**Hand-over note: round robot floor wiper**

I visited a company that supplies promotional appliances to a large maker of cleaning cloths. They want a small robot that drags a disposable dry sheet over wooden floors, to be packed with their client's cloths. They need 60,000 a year. The client reopens the price every year, so they want EUR 7.50 ex works, without cells, and room to go lower.

What they need:

- 24 cm across, which is the size on the box. It must pass under furniture with 75 mm of clearance.
- At most 450 g without cells.
- It runs from household AA cells at 4.5 V, draws 1.2 W and lasts four hours on a set.
- At least 0.15 m/s on a bare floor.
- It wipes a path at least 180 mm wide, and keeps wiping where boards dip or crown by 1 mm beneath it.
- It gets away from walls and furniture legs by itself. Nobody watches it.
- The sheet is changed by hand, without tools. The client cuts the cloth to any size we name.
- Someone will lean a hand on it: 50 N anywhere on top.
- Homes have dust, lint and long hair. If the drive jams, it must cut out before anything overheats.
- Children will pick it up. The cells must sit behind a door that needs a tool, and whatever fastens the door must stay on it.
- A light on top shows that it is on.
- The top comes in several colours through the year. They won't pay for a second set of tools, and the rest stays black.

Use is indoors and dry, at room temperature. Processes and suppliers are ours to choose.

## Design

## What the floor asks for

The mass budget is 380 g plus three AA cells of about 23 g, so the robot weighs about 4.4 N. I want 0.75 N of that on the sheet, which I expect to drag with about 0.35 N. The hand's 50 N is the heavy case. At worst all of it lands on the driven wheels, or even on one of them.

## Leaving a wall without sensing it

| Option | Result |
|---|---|
| Two motors, contact switches, controller | Fits in 24 cm and steers well, but every robot pays for a second motor and gear train, sensors and a processor |
| One motor on a fixed axle | Cheapest, but stays put when it meets a wall head-on |
| One motor, two wheels in a cage that swivels about the drive shaft | The torque that rolls the wheels also turns the cage when the body is held |

The price aim rules out the first option, and nobody is there to rescue the second. I take the cage. It swivels through a full circle, 25 mm ahead of centre, and no wire crosses the joint. Two rollers trail 101 mm behind it.

## When the cage should turn

The wheels are 24 mm in diameter on a 28 mm track. A 10:16 gear pair joins shaft and axle, so a total push F needs a shaft torque of F × 12 / 1.6 = 7.5 mm × F. Running straight, the wheels must balance that torque with unequal pushes. The wheel away from the gear then carries (1 + 7.5/14)/2 = 0.77 of F.

That wheel is the one I let slip. A spring presses it against a collar on the axle with 5.5 N, and it slips at about 5.5 mN m, or 5.5/12 = 0.46 N at the tyre.

- Free running asks 0.77 × 0.35 = 0.27 N of it, so it holds.
- It lets go at F = 0.46/0.77 = 0.60 N. With swivel friction I estimate 0.7 N.

The other wheel is fast on the axle, on the gear's side. Its push and the shaft's torque then turn the cage the same way.

## One small motor, 48:1

A 130-size motor lies flat and drives 10:28, 10:36, 12:36 and 10:16, which makes 48.4:1. At 8,000 rpm the wheels turn at 165 rpm: 165 × 75.4 mm = 12.4 m/min, or 0.21 m/s.

| At the drive shaft | Torque |
|---|---|
| Wiping, 0.35 N | 2.6 mN m |
| Turning the cage, 0.7 N | 5.3 mN m |
| Motor rated, 0.7 mN m × 30.2 × 70% | 14.8 mN m |

The two crown stages have module 0.6, the spur stages 0.5. One pinion moulding serves both the motor and the drive shaft, which saves a tool.

Apart from the motor's own and one bought thrust washer, all bearings are plain and moulded, again for the price. The stack fits under a 65 mm top: axle at 12 mm, cage top at 26.5, gearbox floor at 28, highest lid boss at 56.1, underside of the cover at 61.

Two side arms tie the gearbox to the base, with their screws 33 mm from the swivel and 21 mm from the gearbox wall. The hand's 50 N on both driven wheels puts 25 N on each arm, or 25 × 21 = 525 N mm at the wall. With all of it on one wheel, 14 mm off the swivel, an arm can carry 41 N, or 861 N mm. ABS yields at about 40 MPa.

| Ribs on the arms | Section modulus | Both wheels | One wheel |
|---|---|---|---|
| 4 mm | 15.3 mm³ | 34 MPa | 56 MPa |
| 7 mm | 35.2 mm³ | 15 MPa | 24 MPa |

I take 7 mm, which still ends below the lid. A plain 1.5 mm floor between the arms might yield sooner than they do, so the ribs run on across it. At the edge of the thrust washer, 27 mm from the screw, that makes 41 × 27 / 35.2 = 31 MPa at worst.

## Keeping 200 mm of cloth on the floor

A pad fixed to the base would take load off the wheels or rollers on every crowned board. I use a rigid sole instead, 208 × 38 mm, that floats 1.5 mm up and down in a trough. Two springs of 0.28 N and its own weight press it down. The spring rate is 0.057 N/mm, so 1.5 mm either way changes the total by 2 × 1.5 × 0.057 = 0.17 N.

Hook tape covers the sole's face, and tape and sheet turn up a 35° ramp front and back. The sheet's edges stand about 4 mm off the floor and don't catch. Two washer-head screws take the pull when a sheet is peeled off.

## A top that changes colour

A single upper moulding would turn everything above the tub the new colour. I split it: a black tub, a black upper body and a separate cover. Only the cover changes resin, in the same tool.

Walls are 1.5 mm to hold the mass. Two hollow pillars rise from the base to 0.5 mm under the cover's centre panel, so under a hand near the middle the panel bends that far and then rests on them. Twelve shallow recesses pattern the tub's side.

## Cells, jams and wires

Three AA cells in series lie between the rollers. The door has two tongues and one captive M3 screw in a brass insert.

A stalled motor draws about 0.6 A. The resettable fuse holds 0.35 A and trips at 0.75 A, so it covers shorts beyond the switch board but may not catch a stall. A thermal cut-out on the motor opens at 60 °C and should. The slide switch is the only control.

Three pairs of 26 AWG wire run from cells, motor and lamp to plugs on the switch board, held in slotted forks. The lamp pair has slack so that the shell can be opened.

## Pieces, materials and processes

| Pieces | Material | Process, and what it asks |
|---|---|---|
| Base, upper body, cover, door, sole, gearbox case | ABS | Injection moulding; even walls, draft, no side slides |
| Lens | Translucent PS | Injection moulding, gated on its hidden flange |
| Gearbox lid, pinions, spur and shaft gears, cage, cap, wheels, rollers | Acetal | Injection moulding; slides well on steel |
| Crown gear, axle crown | PA6 | Injection moulding; runs on acetal, dry in the cage |
| Tyres | TPE | Injection moulding, stripped off the core |
| Drive shaft, axle | Steel C10C | Cold heading and knurling; the axle's clip groove is turned |
| Contacts | Spring steel, nickel plated | Stamping in a progressive die |
| Clutch and sole springs | Stainless 304 | Coiling |
| Contact springs | Spring steel, nickel plated | Coiling |
| Boards | FR4 | Etched and soldered; the fuse, LED and resistor on them aren't drawn |
| Sheet | Nonwoven | Cut to 200 × 40 mm; bends over the sole when pressed on |

At 60,000 a year moulds and dies pay, and turning is kept to one groove. Motor, cut-out, switch, plugs, pins, washers, clip, insert, hook tape and screws are bought.

## Assembly and service

1. Load the axle: slip wheel, washer, spring, clip, then crown and fixed wheel, each pressed to a stop.
2. Build the gearbox upright on the open cage, grease it and close the lid. Turn it over, lay in the axle and screw on the cap.
3. Fit contacts, rollers, sole, switch board and drive to the base.
4. Join lens, lamp board, cover and upper body. Plug in the leads and close the shell with four screws from below.
5. Add cells, door and sheet.

The owner changes only sheets and cells. Four screws open the shell for repair.

## Check against the brief

| Target | Verdict |
|---|---|
| 24 cm across | Met, 240 mm |
| Under 75 mm | Met, 65 mm |
| 450 g without cells | Met on the estimate, 380 g |
| AA cells, 4.5 V | Met, three in series |
| 1.2 W | To be tested; about 0.21 A × 4.5 V = 0.95 W running |
| Four hours | To be tested; 1.2 W needs 0.27 A × 4 h = 1.1 Ah, and an alkaline AA holds about 2 Ah |
| 0.15 m/s | To be tested; 0.21 m/s calculated, less as the cells run down |
| 180 mm path | Met straight ahead, 200 mm; missed for a moment after each turn, until the body has swung in behind. Will the buyer take 180 mm on straight runs only? |
| Dips and crowns of 1 mm | Missed on narrow dips and crowns; the sole moves 1.5 mm each way, but being rigid it bridges hollows narrower than itself. It must be split along its length, hook tape included, into short sections, each on its own spring, that together still press with 0.75 N; their length needs a test on cupped boards, and they cost parts |
| Leaves walls and furniture legs by itself | To be tested, and at risk on dusty tyres |
| Sheet change by hand | Met, hook tape |
| 50 N on top | To be tested; the gearbox reaches 31 MPa at worst by calculation, and ABS yields at about 40. The cover and the base's floor still have to be worked out |
| Hair, and cut-out on a jam | To be tested, also with a jam that nobody clears, since the cut-out resets itself and the motor heats up again |
| Door needs a tool, screw stays | Met, a cross-head screw whose 3 mm thread can't drop through the door's 2.5 mm hole |
| Light on top | Met, LED under a blue lens |
| Colours from one set of tools | Met, cover only |
| EUR 7.50 | Not costed; one motor, no sensors, moulded bearings and the shared pinion serve it |

Weak spots; the first two need tests, the last I accept:

- The clutch slips only above a tyre friction of about 0.44 by estimate, which puts 2 × 0.46/0.44 = 2.1 N on the two tyres. Dustier tyres skid first, but then both push alike and the shaft's torque turns the cage: at a friction of 0.2 it is 7.5 mm × 0.2 × 2.1 N = 3.2 mN m. My 0.7 N allows the swivel 7.5 × 0.7 − 14 × (0.46 − 0.24) = 2.2 mN m of friction, so below about 0.14 the tyres only spin. If a test in dust shows that they do, the swivel must run more easily. Dragging the sheet straight takes a friction of up to 0.27/1.05 = 0.26 at the slip wheel's tyre, which bears half of the 2.1 N; if dust brings the tyres below that, they need a grippier compound or more load.
- The slip torque rests on dry friction and will scatter. Below 12 × 0.27 = 3.2 mN m the wheel slips in free running, so the spread must be measured, and the spring changed if it reaches that far.
- The sheet ends 20 mm inside the rim at the sides, and stops about 130 mm short of a wall met head-on. Corners stay unwiped.

## Stiff sole, dusty tyres

The model that follows still has the one-piece sole. Its release waits for that change, for the costing and the strength sums, for the tests still open, first that of the cage on dusty tyres, and for the buyer's answer on the path.

design.py (build123d, millimetres) builds the pieces and their assembly, and ends with product, the parts list, where each made piece names the folder of its shop programs. Its other words: bodies: what moves as one, the first standing still; joins: how the copies of a body hold; joints: a tree, each at 0 in the pose drawn; holds_by: the pair that keeps a setting, or hand, or load; lifted: off the floor for this move; stops: copies that meet at the end of a range; couples: gears, screws, belts and cables; followers: pushed along until they touch; rolls: how it runs on the floor; springs: their two ends; cables: drawn only; order: each copy with the way it comes from, and how far; show: about six seconds of the product at work; along: threaded on before the wire is fixed; pushed: stays until it is moved on; yearly: how many are made in a year; spec: the ratings, loads, sizes and flows of such a product; drives: what moves each axis. Part 1 of 2:

FILE: design.py
"""Round sheet-wiping floor robot with a bump-and-go drive. It travels lamp first, toward +y."""

from functools import cache
from math import acos, atan2, cos, degrees, pi, radians, sin, tan

from build123d import *


# ---- Mouldings and screws
WALL = 1.5
RIB = 1.0
DRAFT = 1
FINE_DRAFT = 0.6  # ribs, bosses and bores
SHUT_DRAFT = 2.5  # where the mould's halves shut on each other
PLAY = 0.2  # between mouldings that lie in each other
LEAD_IN = 0.3
SCREW_D, SCREW_L = 2.6, 8  # tapping screw 2.6 x 8
SCREW_HEAD_D, SCREW_HEAD_H = 4.9, 2.16
PILOT_D, CLEAR_D, BOSS_D, HEAD_ROOM_D = 2.05, 3.0, 5.5, 6.0

# ---- Drum
RADIUS = 120
UNDER_Z = 2.5  # ground clearance
FLOOR_Z = UNDER_Z + WALL
RIM_Z = 54.5
SEAM_Z = RIM_Z - WALL  # the tub meets the upper body just under the chamfer
DRUM_DRAFT = 2
DRUM_EDGE_R = 2
RECESSES, RECESS_PITCH = 12, 18  # the tread pattern, centred on the front
RECESS_W, RECESS_DEPTH, RECESS_TOP, RECESS_DRAFT = 22, 3, 41, 3
CREST_R, CREST_Z, LEDGE_Z = 111, 61.5, 60  # the ledge falls from its crest to the cover's skirt
BROW_Z, BROW_SLOPE, BROW_DRAFT = 46.5, 6, 5  # the shelf that is stepped down at the front
NOTCH_ANGLE, NOTCH_R, NOTCH_W, NOTCH_FLARE, NOTCH_Z = 26.5, 89.5, 23, 28, 45
DECK_OPENING_R = 82
LIP_H, LIP_PLAY = 2.5, 0.9
FAR = 150  # cutters reach this far from the centre

# ---- Cover and lamp
TOP_Z = 65
SKIRT_R, CROWN_R = 100, 95.5
TAB_R, TAB_DROP, TAB_FLAT_R = 111, 1, 97
WING_ANGLE = 22  # the wings end this far behind the cross axis
LAND = 0.6  # blunts the cover's lower edges
PANEL_W, PANEL_DEPTH, PANEL_BEVEL = 145, 2.5, 3.5
PANEL_CORNER_Y, PANEL_END_Y = -53.5, -76.5
PANEL_Z = TOP_Z - PANEL_DEPTH
PAD_W, PAD_START_Y, PAD_DRAFT = 50, -46, 15
GROOVE_W, GROOVE_DEPTH = 1.0, 0.5
GROOVE = [(20, -81.5), (80, -53), (80, 41), (66, 53)]  # its right half
LAMP_Y, LENS_L, LENS_W, LENS_PROUD = 68, 26, 11, 0.5
LENS_WALL, LENS_FOOT_Z = 1.2, 51.5
LAMP_SCREWS = [(-19, 0), (19, 0)]
LAMP_BOARD_L, LAMP_BOARD_W, BOARD_T = 48, 14, 1.6
LAMP_WIRES = [(-7, -2), (-7, 2)]  # plus, minus
LED_PINS = [(-1.27, 0), (1.27, 0)]  # 5 mm LED
POSTS = [(-45, 78), (45, 78), (-84, -46), (84, -46)]  # cover to upper body
POST_Z = 53
TOWER_X, TOWER_Y, TOWER_BOSS_L = 83, 66, 7.5  # tub to upper body
TOWERS = [(side * TOWER_X, y, deck - WALL - TOWER_BOSS_L) for y, deck in ((TOWER_Y, LEDGE_Z), (-TOWER_Y, RIM_Z)) for side in (-1, 1)]
SPIGOT_H = 1.2
PILLARS, PILLAR_CORE_D, PILLAR_DRAFT, PILLAR_Z = [(-30, -12), (30, -12)], 7, 1.5, PANEL_Z - WALL - 0.5  # they bear a hand on the panel

# ---- Gear train, 48:1
MODULE, FACE_MODULE, PRESSURE_ANGLE = 0.5, 0.6, 20  # the two crown stages have the coarser teeth
SHIFT, PINION_ADDENDUM = 0.3, 0.9  # pinions are shifted out and wheels in, in modules
THINNING, CENTRE_PLAY = 0.05, 0.05  # backlash
PINION_TEETH, CROWN_TEETH, AXLE_TEETH = 10, 28, 16  # one pinion moulding serves the motor and the drive shaft
CROWN_PINION_TEETH, SPUR_TEETH = 10, 36
SPUR_PINION_TEETH, SHAFT_GEAR_TEETH = 12, 36
PINION_L, PINION_FLOOR, PINION_BORE = 5.5, 1, 1.94  # the floor of its bore stops the press
CROWN_FACE, AXLE_FACE = (8.2, 9.6), (4.7, 5.8)  # inner and outer radius of the crown teeth
CROWN_ADDENDUM, CROWN_LAND, CROWN_THINNING, CROWN_CLEARANCE = 0.6, 0.15, 0.2, 0.25
CROWN_PLAY = 0.2  # each crown is drawn on the stop that its teeth push it to, so this play only deepens the mesh
GEAR_W, PINION_W, GEAR_GAP, DISC_T, HUB_D = 3, 4, 0.6, 1.3, 4.4
GEAR_DISH_D, GEAR_DISH = 13.8, 1.2
PIN_D, PIN_L = 2, 20  # dowel pin ISO 2338
RUN_D, SEAT_D, PRESS_D = 2.15, 2.1, 1.92
END_PLAY = 0.3

# ---- Motor, a 130-size can
MOTOR_D, MOTOR_FLATS, MOTOR_L, MOTOR_CAP = 20.1, 15.1, 25, 5
MOTOR_BOSS_D, MOTOR_BOSS_H, MOTOR_SHAFT_L = 6.1, 1.6, 9
MOTOR_TAG_Y, MOTOR_TAG_L = 6.6, 3
CUTOUT_L, CUTOUT_W, CUTOUT_T, CUTOUT_LEAD_Y, CUTOUT_SET_BACK = 13.5, 5.4, 2.4, 1.3, 6  # TB02 thermal cut-out on the can's upper flat

# ---- Cage and wheels
SWIVEL_Y = 25
WHEEL_D, WHEEL_W, TRACK = 24, 6, 28
AXLE_Z = WHEEL_D / 2
RIM_D, RIDGE_H, RIDGE_W, TYRE_STRETCH, TYRE_EDGE_R = 20, 0.5, 1.6, 0.6, 0.8
WHEEL_HUB_D, SLIP_HUB_L = 6.4, 3.8
AXLE_L, AXLE_BODY_D, AXLE_COLLAR_D = 42, 3, 6  # headed from 3 mm wire, with both ends drawn down to PIN_D
COLLAR_D, COLLAR_T, SHAFT_END = 3.8, 0.9, 0.3
COLLAR_X = 16.8  # the axle's collar, against which the slip wheel is pressed
CHEEK_X, CHEEK_T, CHEEK_W = 18.25, 2, 9
AXLE_CROWN_NOSE, THRUST_D, THRUST_H = 1.5, 7, 0.3
CAGE_D, WELL_D, FLANGE_D = 48, 50, 54
CAP_Z, CAGE_ROOF_Z = 3, 25
CAGE_TOP_Z, WELL_TOP_Z = CAGE_ROOF_Z + WALL, CAGE_ROOF_Z - 2 * END_PLAY
CAGE_SCREWS, CAP_SEAT_Z = [(0, -15), (0, 15)], 6
JOURNAL_D, JOURNAL_TOP_Z, JOURNAL_RELIEF_D, SHAFT_BEARING_L = 6, 41, 2.7, 5
WASHER_D, WASHER_BORE, WASHER_T = 12, 6.4, 1
SHAFT_PINION_Z = 15
SHAFT_Z, SHAFT_L = SHAFT_PINION_Z + PINION_FLOOR, 38.5
CAGE_BEARING_Z = SHAFT_PINION_Z + PINION_L + END_PLAY
CLUTCH_D, CLUTCH_WIRE, CLUTCH_COILS, CLUTCH_FREE, CLUTCH_L = 5, 0.5, 4, 8, 4.3  # 5.5 N, so that the dry wheel slips at about 5.5 mN m
CLUTCH_WASHER_D, CLUTCH_WASHER_BORE, CLUTCH_WASHER_T = 7, 3.2, 0.5  # ISO 7089 M3
CLIP_D, CLIP_GROOVE_D, CLIP_MOUTH, CLIP_T, CLIP_GROOVE_W = 6, 2.3, 1.94, 0.6, 0.65  # E-clip DIN 6799 2.3
ROLLER_D, ROLLER_W, ROLLER_X, ROLLER_Y = 18, 6, 62, -76
ROLLER_Z, ROLLERS = ROLLER_D / 2, [(-ROLLER_X, ROLLER_Y), (ROLLER_X, ROLLER_Y)]
HOOD_L, HOOD_W, HOOD_Z = 21, PIN_L + 0.4, 20
HOOK_X, HOOK_W, HOOK_T, HOOK_NOSE, HOOK_WINDOW = 7.6, 3.2, 1.4, 3.2, 2
HOOK_BARB = 1.3  # reaches past the pin's centre, so that a pull can't cam the hook open
BARB_Z = ROLLER_Z - PIN_D / 2 - PLAY  # with room to close under the pin

# ---- Gearbox, along -x from the swivel
CASE_Z = 28
CASE_FLOOR_Z = CASE_Z + WALL
MOTOR_Z = CASE_FLOOR_Z + MOTOR_FLATS / 2  # case and lid part here
SPUR_X = -(MODULE * (SPUR_PINION_TEETH + SHAFT_GEAR_TEETH) / 2 + CENTRE_PLAY)
CROWN_X = SPUR_X - (MODULE * (CROWN_PINION_TEETH + SPUR_TEETH) / 2 + CENTRE_PLAY)
MOTOR_PINION_X = CROWN_X - CROWN_FACE[0] + 1  # its closed end
MOTOR_X = MOTOR_PINION_X - PINION_FLOOR - MOTOR_SHAFT_L  # the can's front
CUTOUT_X, CUTOUT_Z = MOTOR_X - CUTOUT_SET_BACK - CUTOUT_L / 2, MOTOR_Z + MOTOR_FLATS / 2
CASE_W, CASE_NOSE_X, CASE_R = 24, 12, 2.5  # the inside corners clear the motor's end cap
CASE_TAIL_X = MOTOR_X - MOTOR_L - 3 * PLAY - WALL
CRADLES_X = [MOTOR_X - 4, MOTOR_X - 16]
PIN_Z = 32.5
LID_Z = 51.5
LID_SCREWS = [(-15, -15.3), (-15, 15.3), (-54, -15.3)]
LEGS, LEG_Z, LEG_ARM_W = [(0, -33), (0, 33), (-46, 19)], 18.5, 9
LEG_RIB_H = 7  # carries a hand's 50 N, and ends below the lid

# ---- Battery bay for three IEC LR6 (AA) cells
CELL_D, CELL_L, CELL_NUB_D, CELL_NUB_L = 14.3, 50.3, 5.1, 1.2
CELL_PITCH, CELL_Z = 15.4, 11.35
BAY_Y, BAY_W, BAY_ROOF_Z = -71, 46.4, 18.9
SCOOP_D = 24  # half-round room for a fingertip beside the rear cell
PLATE_T, PLATE_W, PLATE_TOOTH = 0.4, 12, 0.08
PLATE_UP, PLATE_DOWN = BAY_ROOF_Z - CELL_Z, CELL_Z - FLOOR_Z - END_PLAY  # shut in between the bay's roof and the door
PIP_D, PIP_H = 3.2, 0.45
LANCE_W, LANCE_GAP, LANCE_ANGLE = 3, 0.8, 4.5  # the sprung barb of a bridge plate
LANCE_ROOT, LANCE_BEND, LANCE_TIP = 5.5, 5, -3  # above the cells' axes
TAG_W, TAG_L, TAG_HOLE = 3.5, 6.5, 1.6
SLOT_T, SLOT_LIP, LIP_RAMP = 0.5, 1.2, 4  # the ramp leads a cell past the lips
CONTACT_SPRING_D, CONTACT_WIRE, CONTACT_COILS, CONTACT_FREE, CONTACT_L = 5.4, 0.5, 4, 9, 5
BAY_L = CELL_L + CONTACT_L + PIP_H + 2 * PLATE_T
DOOR_X0, DOOR_X1, DOOR_W, DOOR_R, DOOR_SLIDE = -37, 32, 52, 2, 3
DOOR_SCREW_X, DOOR_EAR_W, DOOR_SEAT_Z = 37, 13, 5.2
DOOR_SCREW_D, DOOR_SCREW_L, DOOR_THREAD_L, DOOR_WAIST_D, DOOR_HEAD_D, DOOR_HEAD_H = 3, 10, 4, 2.2, 5.6, 2.4  # captive screw M3 x 10
DOOR_CUP_D, DOOR_WEB, DOOR_HOLE_D, DOOR_SLEEVE_D = 6.2, 1.2, 2.5, 3.6  # the thread is wound through the web once, and backs into the sleeve
INSERT_D, INSERT_L = 4, 4  # heat-set insert M3
INSERT_Z = DOOR_SEAT_Z + DOOR_WEB + DOOR_THREAD_L + END_PLAY
DOOR_BOSS_Z = INSERT_Z + INSERT_L + 1.5 + WALL
TONGUES_Y, TONGUE_W, TONGUE_L, TONGUE_ROOT = (-14, 14), 8, 2.5, 2

# ---- Switch board
BOARD_X, BOARD_Y, BOARD_Z, BOARD_L, BOARD_W = 58, 42.5, 15.2, 32, 44
BOARD_SCREWS = [(0, -17.5), (0, 17.5)]
SWITCH_L, SWITCH_W, SWITCH_H, SWITCH_PITCH = 12.7, 6.9, 8, 4.7
LEVER_L, LEVER_W, LEVER_H, LEVER_TRAVEL = 4, 3, 4, 4
POCKET_L, POCKET_W, POCKET_Z = 15, 21, 5.5
PH = dict(pitch=2.0, length=5.9, width=4.5, height=6, mated=8, pin=0.5, hole=0.75, shift=0.55)  # JST PH
XH = dict(pitch=2.5, length=7.4, width=5.75, height=7, mated=9.8, pin=0.64, hole=1.0, shift=0.525)  # JST XH
BATTERY_SOCKET, MOTOR_SOCKET, LAMP_SOCKET = (9.5, -8), (-9.5, 7), (-9.5, -6)
SOCKET_FLOOR = 1.5
WIRE_D = 1.2  # 26 AWG

# ---- Sole and sheet
SHEET_L, SHEET_T = 200, 0.5
PATCH_W, PATCH_T = 38, 1.2  # hook tape, as long as the sheet, stuck on with the whole of its back
SOLE_Y, SOLE_L, SOLE_W, SOLE_TOP_Z = -22.5, 208, 38, 7.5
SOLE_Z = SHEET_T + PATCH_T
SOLE_FLAT, SOLE_BEND_R, SOLE_RAMP = 22, 4, 35  # tape and sheet turn up a ramp at the front and at the back
WRAP_L = (PATCH_W - SOLE_FLAT) / 2 - SOLE_BEND_R * radians(SOLE_RAMP)
SOLE_RIBS, SOLE_RIB_PITCH = 6, 30
SOLE_FLOAT = 1.5  # up and down
SOLE_POSTS, SOLE_HOLE_D, SOLE_HEAD_D, SOLE_FLANGE_T = [(-60, 0), (60, 0)], 6.4, 10, 0.7
SOLE_SPRING_D, SOLE_WIRE, SOLE_COILS, SOLE_FREE, SOLE_SPRING_L = 8, 0.4, 9, 15, 10  # 0.28 N each: with the sole's weight, 0.75 N on the floor
SOLE_SEAT_Z = SOLE_Z + WALL + SOLE_SPRING_L
SOLE_POST_Z = SOLE_SEAT_Z + WALL + SOLE_FLOAT
TROUGH_L, TROUGH_W, TROUGH_Z = SOLE_L + 2, SOLE_W + 3, SOLE_TOP_Z + SOLE_FLOAT

# ---- Floor ribs and wire forks
RIB_H, RING_RIB_R = 4, 110
MOTOR_FORKS = [(-60, TOWER_Y, 90), (22, TOWER_Y, 90)]  # x, y, turn
BATTERY_FORK, COVER_FORK = (45, SOLE_Y, 0), (34, 57, 90)
FORK_W, FORK_H, FORK_SLOT, FORK_SLOT_L = 7, 12, 1.2, 6  # the slot narrows, and grips the wires

ON = (Align.CENTER, Align.CENTER, Align.MIN)
UNDER = (Align.CENTER, Align.CENTER, Align.MAX)
CUT = Mode.SUBTRACT


# ---- Drafted features
def slope(angle):
    return tan(radians(angle))


def mitre(t, rise, run):
    """How far the corner between a level face and a bevel moves along that face when both move in by t."""
    return t * tan(atan2(rise, run) / 2)


def polar(r, angle):
    return r * cos(angle), r * sin(angle)


def mirrored(half):
    """A closed outline from its right half."""
    return [*half, *((-x, y) for x, y in reversed(half))]


def outline(points, grow=0):
    with BuildSketch() as sketch:
        with BuildLine():
            Polyline(*points, close=True)
        make_face()
        if grow:
            offset(amount=grow, kind=Kind.INTERSECTION)
    return sketch.sketch


def oblong(length, width, r=0):
    with BuildSketch() as sketch:
        RectangleRounded(length, width, r) if r else Rectangle(length, width)
    return sketch.sketch


def stadium(length, width):
    with BuildSketch() as sketch:
        SlotOverall(length, width)
    return sketch.sketch


def prism(sketch, root, tip, draft=DRAFT):
    """The sketch at height root, narrowing by the draft toward height tip."""
    face = sketch.faces()[0]
    with BuildPart() as part:
        extrude(face if face.normal_at().Z > 0 else -face, abs(tip - root), taper=draft)
        if tip < root:
            mirror(about=Plane.XY, mode=Mode.REPLACE)
    return part.part.moved(Location((0, 0, root)))


def turned(points):
    """A profile of (radius, height) points, revolved about z."""
    with BuildPart() as part:
        with BuildSketch(Plane.XZ):
            add(outline(points))
        revolve(axis=Axis.Z)
    return part.part


def peg(d, tip, root, draft=FINE_DRAFT):
    """A boss or a cored hole: d across at height tip, widening toward height root."""
    return turned([(0, tip), (d / 2, tip), (d / 2 + abs(root - tip) * slope(draft), root), (0, root)])


def bore(d, mouth, end, lead=LEAD_IN):
    """A straight pin hole with a lead-in at its mouth."""
    return turned([(0, mouth), (d / 2 + lead, mouth), (d / 2, mouth + (lead if end > mouth else -lead)), (d / 2, end), (0, end)])


def pilot(mouth, end):
    """The drafted pilot hole of a tapping screw, PILOT_D across at half its depth."""
    flare, lead = abs(end - mouth) / 2 * slope(FINE_DRAFT), LEAD_IN if end > mouth else -LEAD_IN
    r = PILOT_D / 2
    return turned([(0, mouth), (r + flare + LEAD_IN, mouth), (r + flare, mouth + lead), (r - flare, end), (0, end)])


# ---- Outer skin
def drum_radius(z):
    return RADIUS - (RIM_Z - z) * slope(DRUM_DRAFT)


def drum(inset, bottom, top, edge_r):
    with BuildPart() as part:
        add(turned([(0, bottom), (drum_radius(bottom) - inset, bottom), (drum_radius(top) - inset, top), (0, top)]))
        if edge_r:
            fillet(part.edges().filter_by(GeomType.CIRCLE).sort_by(Axis.Z)[0], edge_r)
    return part.part


@cache
def tub_skin(t):
    """The tub with its tread recesses, moved in by t."""
    with BuildPart() as skin:
        add(drum(t, UNDER_Z + t, SEAM_Z + t, DRUM_EDGE_R - t))
        with PolarLocations(RADIUS, RECESSES, 90 - RECESS_PITCH * (RECESSES - 1) / 2, RECESS_PITCH * RECESSES):
            add(prism(oblong(RECESS_W, RECESS_W + 2 * t), UNDER_Z, RECESS_TOP + t, RECESS_DRAFT), mode=CUT)
        add(drum(t + RECESS_DEPTH, UNDER_Z + t, SEAM_Z + t, 0))
    return skin.part


def notches(t, play=0):
    """The two rear notches, grown by t."""
    half = [(NOTCH_W / 2 + (FAR - NOTCH_R) * slope(NOTCH_FLARE), -FAR), (NOTCH_W / 2, -NOTCH_R)]
    notch = prism(outline(mirrored(half), t + play), TOP_Z, NOTCH_Z - t, SHUT_DRAFT)
    return [notch.rotate(Axis.Z, side * NOTCH_ANGLE) for side in (-1, 1)]


def brow(t, play=0):
    """The step at the front, as wide as the cover's panel, grown by t."""
    foot = SKIRT_R + (LEDGE_Z - BROW_Z) * slope(BROW_DRAFT) - t
    head = SKIRT_R - (TOP_Z - LEDGE_Z) * slope(BROW_DRAFT) - t
    shelf = [(r, BROW_Z - t + (RADIUS - r) * slope(BROW_SLOPE)) for r in (foot, 2 * FAR)]
    with BuildPart() as step:
        add(turned([*shelf, (2 * FAR, TOP_Z), (head, TOP_Z)]))
        with Locations((0, FAR / 2 + 5)):
            add(prism(oblong(PANEL_W + 2 * (t + play), FAR), TOP_Z, UNDER_Z, SHUT_DRAFT), mode=Mode.INTERSECT)
    return step.part


def wing_sector(grow):
    """The rear sector, in which the cover reaches out to the rim."""
    edge_y = -FAR * slope(WING_ANGLE)
    return outline([(0, 0), (-FAR, edge_y), (-FAR, -FAR), (FAR, -FAR), (FAR, edge_y)], grow)


@cache
def deck_skin(t):
    """All that lies under the top face of the upper body, moved in by t."""
    shift = mitre(t, CREST_Z - RIM_Z, RADIUS - CREST_R)
    with BuildPart() as skin:
        add(turned([(0, UNDER_Z), (2 * FAR, UNDER_Z), (2 * FAR, RIM_Z - t), (RADIUS - shift, RIM_Z - t),
                    (CREST_R - shift, CREST_Z - t), (SKIRT_R + 1, LEDGE_Z - t), (0, LEDGE_Z - t)]))
        add(prism(wing_sector(t + PLAY + (TOP_Z - RIM_Z) * slope(SHUT_DRAFT)), TOP_Z, RIM_Z - t, SHUT_DRAFT), mode=CUT)
        add([*notches(t), brow(t)], mode=CUT)
    return skin.part


def panel(t):
    """The sunk shield of the cover with its rising pad, grown by t."""
    shift = mitre(t, PANEL_DEPTH, PANEL_BEVEL)
    half = [(PAD_W / 2, PANEL_END_Y), (PANEL_W / 2, PANEL_CORNER_Y), (PANEL_W / 2, FAR)]
    with BuildPart() as pad:
        with BuildSketch(Plane.YZ):
            add(outline([(PAD_START_Y, PANEL_Z - t), (PANEL_END_Y + 1, TOP_Z - t), (-NOTCH_R, TOP_Z - t), (-NOTCH_R, PANEL_Z - t)]))
        extrude(amount=PAD_W, both=True)
        add(prism(oblong(PAD_W - 2 * t, 2 * FAR), PANEL_Z - t, TOP_Z, PAD_DRAFT), mode=Mode.INTERSECT)
    with BuildPart() as shield:
        add(prism(outline(mirrored(half), shift), TOP_Z - t, PANEL_Z - t, degrees(atan2(PANEL_BEVEL, PANEL_DEPTH))))
        add(pad.part, mode=CUT)
    return shield.part


@cache
def cover_skin(t):
    """The cover as one solid, moved in by t and then open below."""
    shift = mitre(t, 1, 1)  # skirt and tabs are bevelled at about 45 degrees
    with BuildPart() as tabs:
        with BuildSketch(Plane.XZ):
            with BuildLine():
                rim = Polyline((TAB_R - shift, TOP_Z - TAB_DROP - t), (RADIUS - t, RIM_Z + LAND - shift), (RADIUS - t, RIM_Z - t), (0, RIM_Z - t), (0, TOP_Z - t), (TAB_FLAT_R, TOP_Z - t))
                TangentArc(rim @ 1, rim @ 0, tangent=(1, 0))
            make_face()
        revolve(axis=Axis.Z)
        add(prism(wing_sector(-t), RIM_Z - t, TOP_Z + 1, SHUT_DRAFT), mode=Mode.INTERSECT)
    with BuildPart() as skin:
        add(turned([(0, LEDGE_Z - t), (SKIRT_R - t, LEDGE_Z - t), (SKIRT_R - t, LEDGE_Z + LAND - shift), (CROWN_R - shift, TOP_Z - t), (0, TOP_Z - t)]))
        add(tabs.part)
        add([*notches(t), panel(t)], mode=CUT)
    return skin.part


def skirt_room():
    """The room under the round part of the cover, in which the upper body's ledge lies."""
    with BuildPart() as room:
        add(peg(2 * SKIRT_R, LEDGE_Z, RIM_Z - WALL, SHUT_DRAFT))
        add(notches(WALL), mode=CUT)
    return room.part


# ---- Shell
def fork(root, tip):
    """A slotted post into which a pair of wires is pressed."""
    way = 1 if tip > root else -1
    with BuildPart() as post:
        add(prism(oblong(FORK_W, RIB + PLAY), root, tip, FINE_DRAFT))
        add(prism(oblong(FORK_SLOT, 2 * WALL), tip, tip - way * FORK_SLOT_L), mode=CUT)
        add(prism(oblong(FORK_SLOT + 4 * LEAD_IN, 4 * WALL), tip, tip - way, 35), mode=CUT)  # lead-in
    return post.part


def make_cover():
    with BuildPart() as cover:
        add(cover_skin(0))
        add([cover_skin(WALL), skirt_room()], mode=CUT)
        with BuildSketch(Plane.XY.offset(TOP_Z)):  # fine groove round the panel
            add(outline(mirrored(GROOVE), GROOVE_W / 2))
            add(outline(mirrored(GROOVE), -GROOVE_W / 2), mode=CUT)
        extrude(amount=-GROOVE_DEPTH, mode=CUT)
        lamp_posts = [(x, LAMP_Y + y, LENS_FOOT_Z + LENS_WALL) for x, y in LAMP_SCREWS]
        for x, y, tip in [*((x, y, POST_Z) for x, y in POSTS), *lamp_posts]:  # screw posts
            root = (PANEL_Z if abs(x) < PANEL_W / 2 else TOP_Z) - WALL
            with Locations((x, y)):
                add(peg(BOSS_D, tip, root + GROOVE_DEPTH))
                add(pilot(tip, root), mode=CUT)
        with Locations(Location((*COVER_FORK[:2], 0), COVER_FORK[2])):  # takes the wires' pull off the lamp board
            add(fork(PANEL_Z - WALL, PANEL_Z - WALL - FORK_H))
        with BuildSketch(Plane.XY.offset(PANEL_Z)):  # lamp window
            with Locations((0, LAMP_Y)):
                SlotOverall(LENS_L + PLAY, LENS_W + PLAY)
        extrude(amount=-WALL, mode=CUT)
    return cover.part


def make_upper_body():
    lip_r = drum_radius(SEAM_Z - LIP_H) - WALL - LIP_PLAY
    lip = turned([(lip_r - WALL + LEAD_IN, SEAM_Z - LIP_H), (lip_r - LEAD_IN, SEAM_Z - LIP_H), (lip_r, SEAM_Z - LIP_H + LEAD_IN), (lip_r, SEAM_Z),
                  (RADIUS + 1, SEAM_Z), (RADIUS + 1, LEDGE_Z), (lip_r - WALL, LEDGE_Z)])
    with BuildPart() as room:
        add(deck_skin(WALL))
        add(lip, mode=CUT)  # stiffens the rim and leads it into the tub
        for x, y in POSTS:  # cups for the cover's posts
            with Locations((x, y)):
                add(peg(BOSS_D + 2 * PLAY + 2 * WALL, POST_Z - WALL, LEDGE_Z, DRAFT), mode=CUT)
        for x, y, z in TOWERS:  # bosses for the shell screws
            with Locations((x, y)):
                add(peg(BOSS_D, z, CREST_Z), mode=CUT)
    with BuildPart() as body:
        add(turned([(DECK_OPENING_R + 0.5, NOTCH_Z - 2 * WALL), (drum_radius(NOTCH_Z - 2 * WALL), NOTCH_Z - 2 * WALL), (drum_radius(TOP_Z), TOP_Z), (DECK_OPENING_R, TOP_Z)]))
        add(deck_skin(0), mode=Mode.INTERSECT)
        add(room.part, mode=CUT)
        with Locations(*POSTS):
            add(peg(BOSS_D + 2 * PLAY, POST_Z, LEDGE_Z, DRAFT), mode=CUT)
            add(peg(CLEAR_D, POST_Z - WALL, POST_Z), mode=CUT)
        for x, y, z in TOWERS:
            with Locations((x, y)):
                add(pilot(z, z + TOWER_BOSS_L + WALL / 2), mode=CUT)
    return body.part


def door_outline(grow, slide):
    """The battery door with its screw ear and the lobe over the finger scoop, longer by slide."""
    with BuildSketch() as sketch:
        with Locations(((DOOR_X0 + DOOR_X1 + slide) / 2, 0)):
            RectangleRounded(DOOR_X1 - DOOR_X0 + slide + 2 * grow, DOOR_W + 2 * grow, DOOR_R + grow)
        with Locations((DOOR_SCREW_X + slide - DOOR_EAR_W / 2, 0)):
            SlotOverall(2 * DOOR_EAR_W + 2 * grow, DOOR_EAR_W + 2 * grow)
        lobe = SCOOP_D + DOOR_W - BAY_W + 2 * grow
        with Locations((slide / 2, -BAY_W / 2)):
            SlotOverall(lobe + slide, lobe) if slide else Circle(lobe / 2)
    return sketch.sketch


def bay_room(t):
    """The cell bay with its finger scoop, the door's rebate and the pocket for its screw cup, grown by t."""
    cup = DOOR_CUP_D + 2 * WALL + 2 * PLAY + 2 * t
    length = BAY_L + 2 * t if t else BAY_L - 2 * WALL  # inside, it ends at the lips of the contact slots
    with BuildPart() as room:
        add(prism(oblong(length, BAY_W + 2 * t), UNDER_Z, BAY_ROOF_Z + t, FINE_DRAFT))
        with Locations((0, -BAY_W / 2)):
            add(peg(SCOOP_D + 2 * t, BAY_ROOF_Z + t, UNDER_Z))
        add(prism(door_outline(PLAY + t, DOOR_SLIDE), UNDER_Z, FLOOR_Z + t, 0))
        with Locations((DOOR_SCREW_X + DOOR_SLIDE / 2, 0)):
            add(prism(stadium(cup + DOOR_SLIDE, cup), UNDER_Z, INSERT_Z + t))
    return room.part.moved(Location((0, BAY_Y, 0)))


def hood_room(t):
    """The well of a trailing roller, grown by t."""
    return prism(oblong(HOOD_W + 2 * PLAY + 2 * t, HOOD_L + 2 * t), UNDER_Z, HOOD_Z + t, FINE_DRAFT)


def hook_windows():
    """The openings in a hood's roof through which the mould forms the barbs."""
    flare = 2 * (HOOD_Z + WALL - BARB_Z) * slope(SHUT_DRAFT)
    with BuildPart() as windows:
        with Locations(*[(side * HOOK_X, (RUN_D - HOOK_WINDOW) / 2) for side in (-1, 1)]):
            add(prism(oblong(HOOK_W + 2 * PLAY + flare, HOOK_WINDOW + flare), HOOD_Z + WALL, BARB_Z, SHUT_DRAFT))
    return windows.part


def hood_fittings():
    """Two slotted cheeks that carry a roller's pin, and two snap hooks that keep it in."""
    face = RUN_D / 2
    with BuildPart() as fittings:
        with Locations(*[(side * (ROLLER_W / 2 + END_PLAY + WALL / 2), 0) for side in (-1, 1)]):
            add(prism(oblong(WALL, HOOD_L + WALL), HOOD_Z, FLOOR_Z + 1, FINE_DRAFT))
        with BuildSketch(Plane.YZ):
            with Locations((0, ROLLER_Z + (PIN_D - RUN_D) / 2)):
                Circle(RUN_D / 2)
                add(outline(mirrored([(RUN_D / 2 + 1, -ROLLER_Z), (RUN_D / 2, -PIN_D / 2), (RUN_D / 2, 0)])))
        extrude(amount=HOOD_W, both=True, mode=CUT)
        lean = (HOOD_Z - BARB_Z) * slope(SHUT_DRAFT)
        hook = [(face - HOOK_BARB, HOOD_Z), (face - HOOK_BARB, BARB_Z - 0.4), (face + 0.2, BARB_Z - HOOK_NOSE),
                (face + HOOK_T - 0.1, BARB_Z - HOOK_NOSE), (face + HOOK_T + lean, HOOD_Z)]  # the window takes away what lies above the barb
        for side in (-1, 1):
            with BuildSketch(Plane.YZ.offset(side * HOOK_X)):
                add(outline(hook))
            extrude(amount=HOOK_W / 2, both=True)
    return fittings.part


def switch_pocket(t):
    return prism(oblong(POCKET_L + 2 * t, POCKET_W + 2 * t, 3 + t), UNDER_Z, POCKET_Z + t, 10).moved(Location((BOARD_X, BOARD_Y, 0)))


def floor_ribs():
    with BuildPart() as ribs:
        with Locations((0, SWIVEL_Y), (0, TOWER_Y), (0, -TOWER_Y)):
            add(prism(oblong(2 * FAR, RIB), FLOOR_Z, FLOOR_Z + RIB_H, FINE_DRAFT))
        add(prism(oblong(RIB, 2 * FAR), FLOOR_Z, FLOOR_Z + RIB_H, FINE_DRAFT))
        with Locations(*[(side * LEGS[2][0], SWIVEL_Y + FAR / 2) for side in (-1, 1)]):
            add(prism(oblong(RIB, FAR), FLOOR_Z, FLOOR_Z + RIB_H, FINE_DRAFT))
        with Locations((0, -TOWER_Y)):  # between the roller hoods, the rib runs in line with the bay
            Box(2 * ROLLER_X, 2 * RIB, FLOOR_Z + RIB_H, align=ON, mode=CUT)
        with Locations((0, BAY_Y)):
            add(prism(oblong(2 * ROLLER_X, RIB), FLOOR_Z, FLOOR_Z + RIB_H, FINE_DRAFT))
        Cylinder(RING_RIB_R, FLOOR_Z + RIB_H, align=ON, mode=Mode.INTERSECT)
        lean = RIB_H * slope(FINE_DRAFT)
        add(turned([(RING_RIB_R - RIB / 2, FLOOR_Z), (RING_RIB_R + RIB / 2, FLOOR_Z), (RING_RIB_R + RIB / 2 - lean, FLOOR_Z + RIB_H), (RING_RIB_R - RIB / 2 + lean, FLOOR_Z + RIB_H)]))
        for (x, y, turn), root in [*((at, FLOOR_Z) for at in MOTOR_FORKS), (BATTERY_FORK, TROUGH_Z + WALL)]:  # forks that hold the wires
            with Locations(Location((x, y, 0), turn)):
                add(fork(root, root + FORK_H))
    return ribs.part


def plate_slots():
    """Slots for an end plate and a bridge plate at the +x end of the bay, the ramp on their lips, and the slit for the solder tag."""
    with BuildPart() as slots:
        for y, width in ((CELL_PITCH, PLATE_W), (-CELL_PITCH / 2, PLATE_W + CELL_PITCH)):
            with Locations((BAY_L / 2 - SLOT_T / 2, y, UNDER_Z)):
                Box(SLOT_T, width, BAY_ROOF_Z - UNDER_Z, align=ON)
            with Locations((BAY_L / 2 - SLOT_T / 2 - WALL, y)):
                add(prism(oblong(2 * WALL, width - 2 * SLOT_LIP), UNDER_Z, BAY_ROOF_Z, FINE_DRAFT))
        with Locations((BAY_L / 2 - SLOT_LIP / 2, CELL_PITCH, BAY_ROOF_Z)):
            Box(SLOT_LIP, TAG_W + 2 * PLAY, WALL, align=ON)
        with BuildSketch(Plane.XZ):
            add(outline([(BAY_L / 2, FLOOR_Z), (BAY_L / 2 - 2 * WALL, FLOOR_Z + 2 * LIP_RAMP), (BAY_L / 2 - 2 * WALL, FLOOR_Z)]))
        extrude(amount=BAY_W / 2, both=True)
    return slots.part


def lance_windows():
    """A window in each end wall of the bay, open upward, over whose sill the barb of a bridge plate snaps."""
    sill, top = CELL_Z + LANCE_TIP - PLAY, BAY_ROOF_Z + WALL
    flare = 2 * (top - sill) * slope(SHUT_DRAFT)
    window = prism(oblong(2 * WALL + flare, LANCE_W + 4 * PLAY + flare), top, sill, SHUT_DRAFT)
    return [window.moved(Location((side * (BAY_L / 2 + WALL - PLAY), BAY_Y - side * CELL_PITCH / 2))) for side in (-1, 1)]


def tower_cores(t):
    """The hollow of each tower for a shell screw, grown by t."""
    return [peg(HEAD_ROOM_D + 2 * t, z - WALL + t, UNDER_Z).moved(Location((x, y))) for x, y, z in TOWERS]


def pillar_cores(t):
    """The hollow of each pillar under the cover, grown by t."""
    return [peg(PILLAR_CORE_D + 2 * t, PILLAR_Z - WALL + t, UNDER_Z, PILLAR_DRAFT).moved(Location(at)) for at in PILLARS]


def trough(t):
    """The channel across the floor in which the sole floats, and the cups of its springs, grown by t."""
    with BuildPart() as room:
        add(prism(oblong(TROUGH_L + 2 * t, TROUGH_W + 2 * t, 1 + t), UNDER_Z, TROUGH_Z + t))
        with Locations(*SOLE_POSTS):
            add(peg(SOLE_SPRING_D + 1 + 2 * t, SOLE_SEAT_Z + t, TROUGH_Z))
        if not t:
            with GridLocations(SOLE_L - 2 * WALL, TROUGH_W, 2, 2):  # four guides beyond the sheet's ends, which take its drag low down
                add(prism(oblong(WALL, TROUGH_W - SOLE_W - 2 * END_PLAY), TROUGH_Z, UNDER_Z, FINE_DRAFT), mode=CUT)
    return room.part.moved(Location((0, SOLE_Y, 0)))


def bay():
    """The cell bay with the seat of its door."""
    with BuildPart() as box:
        add(bay_room(WALL))
        with Locations((DOOR_SCREW_X, BAY_Y)):
            add(peg(2 * INSERT_D, DOOR_BOSS_Z, INSERT_Z))
    with BuildPart() as room:
        add(bay_room(0))
        with Locations((DOOR_SCREW_X, BAY_Y)):
            add(bore(INSERT_D, INSERT_Z, DOOR_BOSS_Z - WALL))
        with Locations(*[Location((0, BAY_Y, 0), turn) for turn in (0, 180)]):
            add(plate_slots())
            with Locations((0, CELL_PITCH / 2)):  # rib between two cells
                add(prism(oblong(CELL_L - 10, WALL), BAY_ROOF_Z, BAY_ROOF_Z - RIB_H, FINE_DRAFT), mode=CUT)
        add([tongue_windows(), *lance_windows()])
    return box.part, room.part


def tongue_windows():
    length = TONGUE_L + TONGUE_ROOT + DOOR_SLIDE
    with BuildPart() as windows:
        with Locations(*[(DOOR_X0 - TONGUE_L + length / 2, BAY_Y + y, FLOOR_Z) for y in TONGUES_Y]):
            Box(length + 2 * PLAY, TONGUE_W + 2 * PLAY, WALL, align=ON)
    return windows.part


def make_base():
    bosses = [*((x, SWIVEL_Y + y, LEG_Z) for x, y in LEGS), *((BOARD_X + x, BOARD_Y + y, BOARD_Z) for x, y in BOARD_SCREWS)]
    bay_box, bay_hollow = bay()
    with BuildPart() as hood:
        add(hood_room(0))
        add(hood_fittings(), mode=CUT)
        add(hook_windows())
    with BuildPart() as raised:  # all that stands on the floor
        with Locations(*ROLLERS):
            add(hood_room(WALL))
        with Locations((0, SWIVEL_Y)):  # the cage's well
            add(peg(WELL_D + 2 * WALL, WELL_TOP_Z, FLOOR_Z))
        add([peg(HEAD_ROOM_D + 2 * WALL, z + SPIGOT_H, FLOOR_Z).moved(Location((x, y))) for x, y, z in TOWERS])
        add([peg(BOSS_D, z, FLOOR_Z).moved(Location((x, y))) for x, y, z in bosses])  # for the gearbox and the switch board
        add([floor_ribs(), bay_box, switch_pocket(WALL), *pillar_cores(WALL), trough(WALL)])
    with BuildPart() as hollows:
        add([*tower_cores(0), switch_pocket(0), *pillar_cores(0), trough(0)])
        for x, y, z in TOWERS:
            with Locations((x, y)):
                add([peg(CLEAR_D, z, z - WALL), peg(BOSS_D + 2 * PLAY, z, z + SPIGOT_H, 15)])
        for x, y, z in bosses:
            floor = TROUGH_Z + WALL if abs(y - SOLE_Y) < TROUGH_W / 2 else FLOOR_Z
            add(pilot(z, floor + 0.5).moved(Location((x, y))))
        with Locations((0, SWIVEL_Y)):
            add(peg(WELL_D, WELL_TOP_Z, UNDER_Z))
        with Locations((BOARD_X, BOARD_Y, POCKET_Z)):  # slot for the switch lever
            Box(LEVER_W + 1, LEVER_L + LEVER_TRAVEL + 1, WALL, align=ON)
        with Locations((0, SOLE_Y)), Locations(*SOLE_POSTS):  # holes for the sole's posts
            add(bore(SOLE_HOLE_D, SOLE_SEAT_Z, SOLE_SEAT_Z + WALL, 0.15))
        with Locations(*ROLLERS):
            add(hood.part)
    with BuildPart() as base:
        add(tub_skin(0))
        add([tub_skin(WALL), *notches(WALL, PLAY), brow(WALL, PLAY)], mode=CUT)
        add(raised.part)
        add([hollows.part, bay_hollow], mode=CUT)
    return base.part


def make_door():
    with BuildPart() as door:
        extrude(door_outline(0, 0).moved(Location((0, 0, UNDER_Z))), WALL)
        for y in TONGUES_Y:
            with BuildSketch(Plane.XZ.offset(-y)):
                tip, root = DOOR_X0 - TONGUE_L, DOOR_X0 + TONGUE_ROOT
                add(outline([(root, FLOOR_Z), (root, FLOOR_Z + WALL), (tip, FLOOR_Z + WALL), (tip, FLOOR_Z + 3 * PLAY), (tip + 1, FLOOR_Z + PLAY), (DOOR_X0, FLOOR_Z + PLAY), (DOOR_X0, FLOOR_Z)]))
            extrude(amount=TONGUE_W / 2, both=True)
        with Locations((DOOR_SCREW_X, 0)):  # cup that sinks the screw's head, and sleeve that keeps its thread
            web_z = DOOR_SEAT_Z + DOOR_WEB
            add([peg(DOOR_CUP_D + 2 * WALL, DOOR_SEAT_Z + WALL, FLOOR_Z, DRAFT), peg(DOOR_SLEEVE_D + 2 * WALL, INSERT_Z, web_z, DRAFT)])
            add([peg(DOOR_CUP_D, DOOR_SEAT_Z, UNDER_Z, DRAFT), bore(DOOR_HOLE_D, DOOR_SEAT_Z, web_z), peg(DOOR_SLEEVE_D, web_z, INSERT_Z, DRAFT)], mode=CUT)
    return door.part


def make_lens():
    top, flare = PANEL_Z + LENS_PROUD - LENS_FOOT_Z, 2 * (PANEL_Z - WALL - LENS_FOOT_Z) * slope(FINE_DRAFT)
    with BuildPart() as lens:
        add(prism(stadium(LENS_L + flare - PLAY, LENS_W + flare - PLAY), 0, top, FINE_DRAFT))
        fillet(lens.faces().sort_by(Axis.Z)[-1].edges(), LENS_PROUD)
        extrude(stadium(LAMP_BOARD_L - 2, LAMP_BOARD_W), LENS_WALL)  # flange, clamped between the posts and the board
        add(prism(stadium(LENS_L - 2 * LENS_WALL, LENS_W - 2 * LENS_WALL), 0, top - LENS_WALL, FINE_DRAFT), mode=CUT)
        with Locations(*LAMP_SCREWS):
            Hole(CLEAR_D / 2)
    return lens.part


# ---- Gears
def tip_r(teeth, shift, module):
    return module * (teeth / 2 + shift + (PINION_ADDENDUM if shift > 0 else 1))


def base_r(teeth, module):
    return module * teeth / 2 * cos(radians(PRESSURE_ANGLE))


def half_tooth(teeth, shift, module, r):
    """Half the angle that an involute tooth takes up at radius r."""
    at_pitch, here = radians(PRESSURE_ANGLE), acos(min(base_r(teeth, module) / r, 1))
    thickness = module * (pi / 2 + 2 * shift * tan(at_pitch)) - THINNING
    return thickness / (module * teeth) + (tan(at_pitch) - at_pitch) - (tan(here) - here)


def spur_outline(teeth, shift, module=MODULE):
    """Involute teeth. A wheel has a tooth on the x axis, a pinion a gap."""
    root, base, tip = module * (teeth / 2 + shift - 1.25), base_r(teeth, module), tip_r(teeth, shift, module)
    flank = [polar(r, half_tooth(teeth, shift, module, r)) for r in (base, (base + tip) / 2, tip)]
    foot = polar(root - 0.1, half_tooth(teeth, shift, module, base))
    with BuildSketch() as tooth:
        with BuildLine():
            Polyline((foot[0], 0), foot, flank[0])
            ThreePointArc(*flank)
            Line(flank[2], (flank[2][0], 0))
            mirror(about=Plane.XZ)
        make_face()
    with BuildSketch() as gear:
        Circle(root)
        with PolarLocations(0, teeth, 180 / teeth if shift > 0 else 0):
            add(tooth.sketch)
    return gear.sketch


CROWN_ROOT = tip_r(PINION_TEETH, SHIFT, FACE_MODULE) + CROWN_CLEARANCE  # from a pinion's axis to the root plane of its crown gear


def crown_teeth(teeth, face):
    """Face-gear teeth on z = 0, pointing down: at each radius a rack that rolls on the pinion."""
    base, deepest = base_r(PINION_TEETH, FACE_MODULE), FACE_MODULE * (PINION_TEETH / 2 - CROWN_ADDENDUM)
    with BuildPart() as tooth:
        for r in (face[0], sum(face) / 2, face[1]):
            rolling = r * PINION_TEETH / teeth
            lean = tan(acos(base / rolling))
            half = rolling * (pi / PINION_TEETH - half_tooth(PINION_TEETH, SHIFT, FACE_MODULE, rolling)) - CROWN_THINNING / 2
            tip = max(deepest, base**2 / rolling, rolling - (half - CROWN_LAND / 2) / lean)  # short of undercutting the pinion, and of a point
            foot = min(half + (CROWN_ROOT - rolling) * lean, r * pi / teeth - 0.12)
            with BuildSketch(Plane.YZ.offset(r)):
                add(outline(mirrored([(half + (tip - rolling) * lean, tip - CROWN_ROOT), (foot, 0)])))
        loft(ruled=True)
    return [tooth.part.rotate(Axis.Z, k * 360 / teeth) for k in range(teeth)]


CROWN_Z = MOTOR_Z + CROWN_ROOT  # underside of the crown's disc
CROWN_HUB_L = 5  # long, so that the crown can't tilt out of mesh
CROWN_H = DISC_T + PINION_W + GEAR_GAP  # keeps the lid's boss off the spur wheel's teeth when the robot is turned over
SPUR_Z = CROWN_Z + DISC_T + GEAR_GAP
SHAFT_GEAR_Z = SPUR_Z + GEAR_W + GEAR_GAP
SHAFT_HUB_Z = JOURNAL_TOP_Z + COLLAR_T
GEARS_TOP_Z = SPUR_Z + GEAR_W + PINION_W
PIN_END_Z = PIN_Z + PIN_L + END_PLAY
LID_BEARINGS = [(0, GEARS_TOP_Z + END_PLAY, SHAFT_Z + SHAFT_L + 2 * END_PLAY),  # x, mouth, end
                (SPUR_X, GEARS_TOP_Z + END_PLAY + PLAY, PIN_END_Z), (CROWN_X, CROWN_Z + CROWN_H, PIN_END_Z)]
# Along the axle, toward +x: collar, slip wheel, washer, spring and clip, which keep the clutch's force within the steel;
# then the shoulder on which the crown is pressed home, and the fixed wheel, pressed home on the crown.
CLUTCH_WASHER_X = SLIP_HUB_L - COLLAR_X
CLUTCH_X = CLUTCH_WASHER_X + CLUTCH_WASHER_T
CLIP_X = CLUTCH_X + CLUTCH_L
SHOULDER_X = CROWN_ROOT - AXLE_CROWN_NOSE
PARTITION_X = CROWN_ROOT + DISC_T + THRUST_H + 0.05  # the cage's wall between crown and fixed wheel locates the axle
FIXED_HUB_X = PARTITION_X + WALL + CROWN_PLAY


def dish(z, depth):
    """The ring that cores a wheel out between hub and rim."""
    return turned([(HUB_D / 2, z), (GEAR_DISH_D / 2, z), (GEAR_DISH_D / 2 - 0.2, z + depth), (HUB_D / 2 + 0.2, z + depth)])


def make_pinion():
    with BuildPart() as pinion:
        extrude(spur_outline(PINION_TEETH, SHIFT, FACE_MODULE), PINION_L)
        add(bore(PINION_BORE, PINION_L, PINION_FLOOR), mode=CUT)
    return pinion.part


def make_crown_gear():
    with BuildPart() as gear:
        Cylinder(CROWN_FACE[1] + 0.1, DISC_T, align=ON)
        add(crown_teeth(CROWN_TEETH, CROWN_FACE))
        extrude(spur_outline(CROWN_PINION_TEETH, SHIFT), CROWN_H)
        add(peg(HUB_D, -CROWN_HUB_L, 0))
        add(bore(RUN_D, -CROWN_HUB_L, CROWN_H), mode=CUT)
    return gear.part


def make_spur_gear():
    with BuildPart() as gear:
        extrude(spur_outline(SPUR_TEETH, -SHIFT), GEAR_W)
        extrude(spur_outline(SPUR_PINION_TEETH, SHIFT), GEAR_W + PINION_W)
        add([dish(0, GEAR_DISH), bore(RUN_D, 0, GEAR_W + PINION_W)], mode=CUT)
    return gear.part


def make_shaft_gear():
    with BuildPart() as gear:
        extrude(spur_outline(SHAFT_GEAR_TEETH, -SHIFT), GEAR_W)
        add(peg(HUB_D - PLAY, SHAFT_HUB_Z - SHAFT_GEAR_Z, 0))
        add([dish(GEAR_W, -GEAR_DISH), bore(PRESS_D, SHAFT_HUB_Z - SHAFT_GEAR_Z, GEAR_W)], mode=CUT)
    return gear.part


def make_axle_crown():
    hub_end = FIXED_HUB_X - CROWN_ROOT
    with BuildPart() as gear:
        Cylinder(AXLE_FACE[1] + 0.2, DISC_T, align=ON)
        Cylinder(THRUST_D / 2, DISC_T + THRUST_H, align=ON)
        add(crown_teeth(AXLE_TEETH, AXLE_FACE))
        add([peg(HUB_D - PLAY, -AXLE_CROWN_NOSE, 0), peg(HUB_D, hub_end, DISC_T)])  # on the axle's shoulder, and under the fixed wheel's hub
        add(bore(PRESS_D, -AXLE_CROWN_NOSE, hub_end, 0.2), mode=CUT)
    return gear.part


# ---- Gearbox
def case_shape(t, root, tip, draft):
    """The gearbox's outline at height root, moved in by t and narrowing toward height tip."""
    shape = oblong(CASE_NOSE_X - CASE_TAIL_X - 2 * t, CASE_W - 2 * t, CASE_R - t)
    return prism(shape, root, tip, draft).moved(Location(((CASE_NOSE_X + CASE_TAIL_X) / 2, 0, 0)))


def motor_section(grow):
    with BuildSketch() as section:
        Circle(MOTOR_D / 2 + grow)
        Rectangle(2 * MOTOR_D, MOTOR_FLATS + 2 * grow, mode=Mode.INTERSECT)
    return section.sketch


def motor_cradle(root):
    """The bulkhead and two cradle ribs of one half."""
    with BuildPart() as cradle:
        with Locations((MOTOR_X + PLAY / 2 + WALL / 2, 0), *[(x, 0) for x in CRADLES_X]):
            add(prism(oblong(WALL, CASE_W - WALL), root, MOTOR_Z, FINE_DRAFT))
    return cradle.part


def tail_window():
    """The opening in the tail wall for the motor's rear bearing and terminals."""
    with BuildPart() as window:
        with BuildSketch(Plane.YZ.offset(CASE_TAIL_X + WALL / 2)):
            with Locations((0, MOTOR_Z)):
                SlotOverall(2 * MOTOR_TAG_Y + 4, MOTOR_BOSS_D + 2 * PLAY)
        extrude(amount=WALL, both=True)
    return window.part


def cutout_way():
    """The notch in the lid's rear cradle rib and tail wall for the thermal cut-out and its leads."""
    start, end = CASE_TAIL_X - WALL, CUTOUT_X + CUTOUT_L / 2
    return prism(oblong(end - start, CUTOUT_W + 2), MOTOR_Z, CUTOUT_Z + CUTOUT_T + 0.5, SHUT_DRAFT).moved(Location(((start + end) / 2, 0, 0)))


def motor_seat():
    """Room for the can, its front boss, its rear bearing and its terminals."""
    with BuildPart() as seat:
        with BuildSketch(Plane.YZ.offset(MOTOR_X)):
            with Locations((0, MOTOR_Z + PLAY / 4)):
                add(motor_section(PLAY / 4))
        extrude(amount=-(MOTOR_L - MOTOR_CAP))
        with BuildSketch(Plane.YZ.offset(MOTOR_X)):
            with Locations((0, MOTOR_Z)):
                Circle((MOTOR_BOSS_D + PLAY / 2) / 2)
        extrude(amount=2 * WALL)
        add(tail_window())
    return seat.part

def make_gearbox_case():
    leg_d = HEAD_ROOM_D + 2 * WALL
    with BuildPart() as case:
        add(case_shape(-(MOTOR_Z - CASE_Z) * slope(FINE_DRAFT), CASE_Z, MOTOR_Z, FINE_DRAFT))
        for x, y in LEGS:  # arms, each with two ribs
            with Locations((x, y / 2)):
                add(prism(oblong(LEG_ARM_W, abs(y)), CASE_Z, CASE_FLOOR_Z, 0))
                with Locations(*[(side * (LEG_ARM_W - RIB - PLAY) / 2, 0) for side in (-1, 1)]):
                    add(prism(oblong(RIB + PLAY, abs(y)), CASE_FLOOR_Z, CASE_FLOOR_Z + LEG_RIB_H, FINE_DRAFT))
        with Locations(*LEGS):
            add(peg(leg_d, LEG_Z - SPIGOT_H, CASE_Z))
            add(peg(leg_d + 2 * PLAY, CASE_FLOOR_Z + RIB_H, CASE_Z))
            add([peg(HEAD_ROOM_D, LEG_Z + WALL, CASE_FLOOR_Z + RIB_H), peg(CLEAR_D, LEG_Z, LEG_Z + WALL), peg(BOSS_D + PLAY, LEG_Z, LEG_Z - SPIGOT_H, 15)], mode=CUT)
        for x, y in LID_SCREWS:
            with Locations((x, y)):
                add(peg(BOSS_D, MOTOR_Z, CASE_Z))
            with Locations((x, y / 2)):
                add(prism(oblong(WALL, abs(y)), CASE_Z, MOTOR_Z, FINE_DRAFT))
        add(case_shape(WALL, MOTOR_Z, CASE_FLOOR_Z, FINE_DRAFT), mode=CUT)
        add(motor_cradle(CASE_FLOOR_Z))
        with Locations(*[(side * (LEG_ARM_W - RIB - PLAY) / 2, 0) for side in (-1, 1)]):  # the side arms' ribs run on across the floor
            add(prism(oblong(RIB + PLAY, CASE_W - WALL), CASE_FLOOR_Z, CASE_FLOOR_Z + LEG_RIB_H, FINE_DRAFT))
        add(motor_seat(), mode=CUT)
        with Locations(*LID_SCREWS):
            add(pilot(MOTOR_Z, CASE_Z), mode=CUT)
        thrust_z = CAGE_TOP_Z + WASHER_T
        add([peg(WASHER_D, thrust_z, CASE_Z), peg(JOURNAL_D + 2 * WALL, JOURNAL_TOP_Z - 2 * PLAY, CASE_FLOOR_Z)])  # bearing of the cage
        add([peg(JOURNAL_D + PLAY, JOURNAL_TOP_Z, thrust_z), bore(JOURNAL_D + PLAY, thrust_z, CASE_FLOOR_Z, 2 * LEAD_IN)], mode=CUT)
        crown_seat, spur_seat = CROWN_Z - CROWN_HUB_L - CROWN_PLAY, MOTOR_Z + 1.5
        for x, seat in ((CROWN_X, crown_seat), (SPUR_X, spur_seat)):
            with Locations((x, 0)):
                add(peg(HUB_D + PLAY, seat, CASE_FLOOR_Z))
        with Locations((SPUR_X, 0)):  # half a boss rises past the crown's rim to carry the spur gear
            with BuildSketch(Plane.XY.offset(spur_seat)) as half:
                Circle((HUB_D + PLAY) / 2)
                Circle(RUN_D / 2, mode=CUT)
                split(bisect_by=Plane.YZ)
            add(extrude(half.sketch, SPUR_Z - spur_seat, taper=FINE_DRAFT, mode=Mode.PRIVATE))
        for x, seat in ((CROWN_X, crown_seat), (SPUR_X, spur_seat)):
            with Locations((x, 0)):
                add(bore(SEAT_D, seat, PIN_Z, 0.1), mode=CUT)  # the lid keeps the pins in
                add(peg(SEAT_D, PIN_Z - WALL, CASE_Z), mode=CUT)  # cores the boss out from below
    return case.part


def make_gearbox_lid():
    top = LID_Z + WALL
    with BuildPart() as lid:
        add(case_shape(0, MOTOR_Z, top, SHUT_DRAFT))
        for x, y in LID_SCREWS:  # screw lugs
            with Locations(Location((x, y / 2 + y / abs(y) * BOSS_D / 4, 0), 90)):
                add(prism(stadium(abs(y) + BOSS_D / 2 + 1, BOSS_D + 1), MOTOR_Z, MOTOR_Z + WALL, 0))
        add(case_shape(WALL, MOTOR_Z, LID_Z, SHUT_DRAFT), mode=CUT)
        add(motor_cradle(LID_Z))
        add([motor_seat(), cutout_way()], mode=CUT)
        with Locations(*LID_SCREWS):
            add(peg(CLEAR_D, MOTOR_Z, MOTOR_Z + WALL), mode=CUT)
        for x, mouth, end in LID_BEARINGS:
            with Locations((x, 0)):  # blind bearings, which also keep the gears down
                add([peg(HUB_D + 2 * PLAY, mouth, LID_Z), peg(HUB_D + 2 * PLAY, end + RIB, top)])
                add(bore(RUN_D, mouth, end), mode=CUT)
    return lid.part


def stepped_rod(length, steps):
    """The profile of a headed shaft with chamfered ends of PIN_D; steps: (height, diameter above it)."""
    r = PIN_D / 2  # knurled under each pressed hub but drawn plain
    points = [(0, 0), (r - SHAFT_END, 0), (r, SHAFT_END)]
    for z, d in steps:
        points += [(points[-1][0], z), (d / 2, z)]
    return [*points, (r, length - SHAFT_END), (r - SHAFT_END, length), (0, length)]


SHAFT_PROFILE = stepped_rod(SHAFT_L, [(JOURNAL_TOP_Z - SHAFT_Z, COLLAR_D), (SHAFT_HUB_Z - SHAFT_Z, PIN_D)])
AXLE_PROFILE = stepped_rod(AXLE_L, [(AXLE_L / 2 - SHOULDER_X, AXLE_BODY_D), (AXLE_L / 2 + COLLAR_X, AXLE_COLLAR_D), (AXLE_L / 2 + COLLAR_X + COLLAR_T, PIN_D)])
CLIP_GROOVE_Z = AXLE_L / 2 - CLIP_X - CLIP_T


def make_drive_shaft():
    with BuildPart() as shaft:
        add(turned(SHAFT_PROFILE))
    return shaft.part


def make_axle():
    with BuildPart() as axle:
        add(turned(AXLE_PROFILE))
        with Locations((0, 0, CLIP_GROOVE_Z)):  # groove for the clutch's clip
            add(washer(AXLE_COLLAR_D, CLIP_GROOVE_D, CLIP_GROOVE_W), mode=CUT)
    return axle.part


# ---- Cage and wheels
def cage_room(t, far):
    """One half of the cage from the axle's plane to height far, moved in by t."""
    narrow = CAGE_D - 2 * t - 2 * abs(far - AXLE_Z) * slope(DRAFT)
    return peg(narrow, far + (t if far < AXLE_Z else -t), AXLE_Z, DRAFT)


def axle_cheeks(root):
    """Two boxed cheeks that each carry half a bearing of the axle."""
    depth = CAGE_D / 2 - CHEEK_X
    with BuildPart() as cheeks:
        with PolarLocations(CHEEK_X + depth, 2):
            add(prism(oblong(2 * depth, CHEEK_W), root, AXLE_Z, FINE_DRAFT))
            add(prism(oblong(2 * (depth - CHEEK_T), CHEEK_W - 2 * WALL), AXLE_Z, root, FINE_DRAFT), mode=CUT)
        Cylinder(CAGE_D / 2 - WALL / 2, CAGE_TOP_Z, align=ON, mode=Mode.INTERSECT)
        with Locations((0, 0, AXLE_Z)):
            Cylinder(RUN_D / 2, AXLE_L, rotation=(0, 90, 0), mode=CUT)
    return cheeks.part


def partitions(root, thickness):
    """Two walls that shut the gears off from the clutch, and from the lint of the wheel slots."""
    with BuildPart() as walls:
        with PolarLocations(PARTITION_X + WALL / 2, 2):
            add(prism(oblong(thickness + 2 * abs(root - AXLE_Z) * slope(FINE_DRAFT), CAGE_D), root, AXLE_Z, FINE_DRAFT))
        Cylinder(CAGE_D / 2 - WALL / 2, CAGE_TOP_Z, align=ON, mode=Mode.INTERSECT)
        with Locations((0, 0, AXLE_Z)):
            Cylinder(HUB_D / 2 + END_PLAY, AXLE_L, rotation=(0, 90, 0), mode=CUT)
    return walls.part
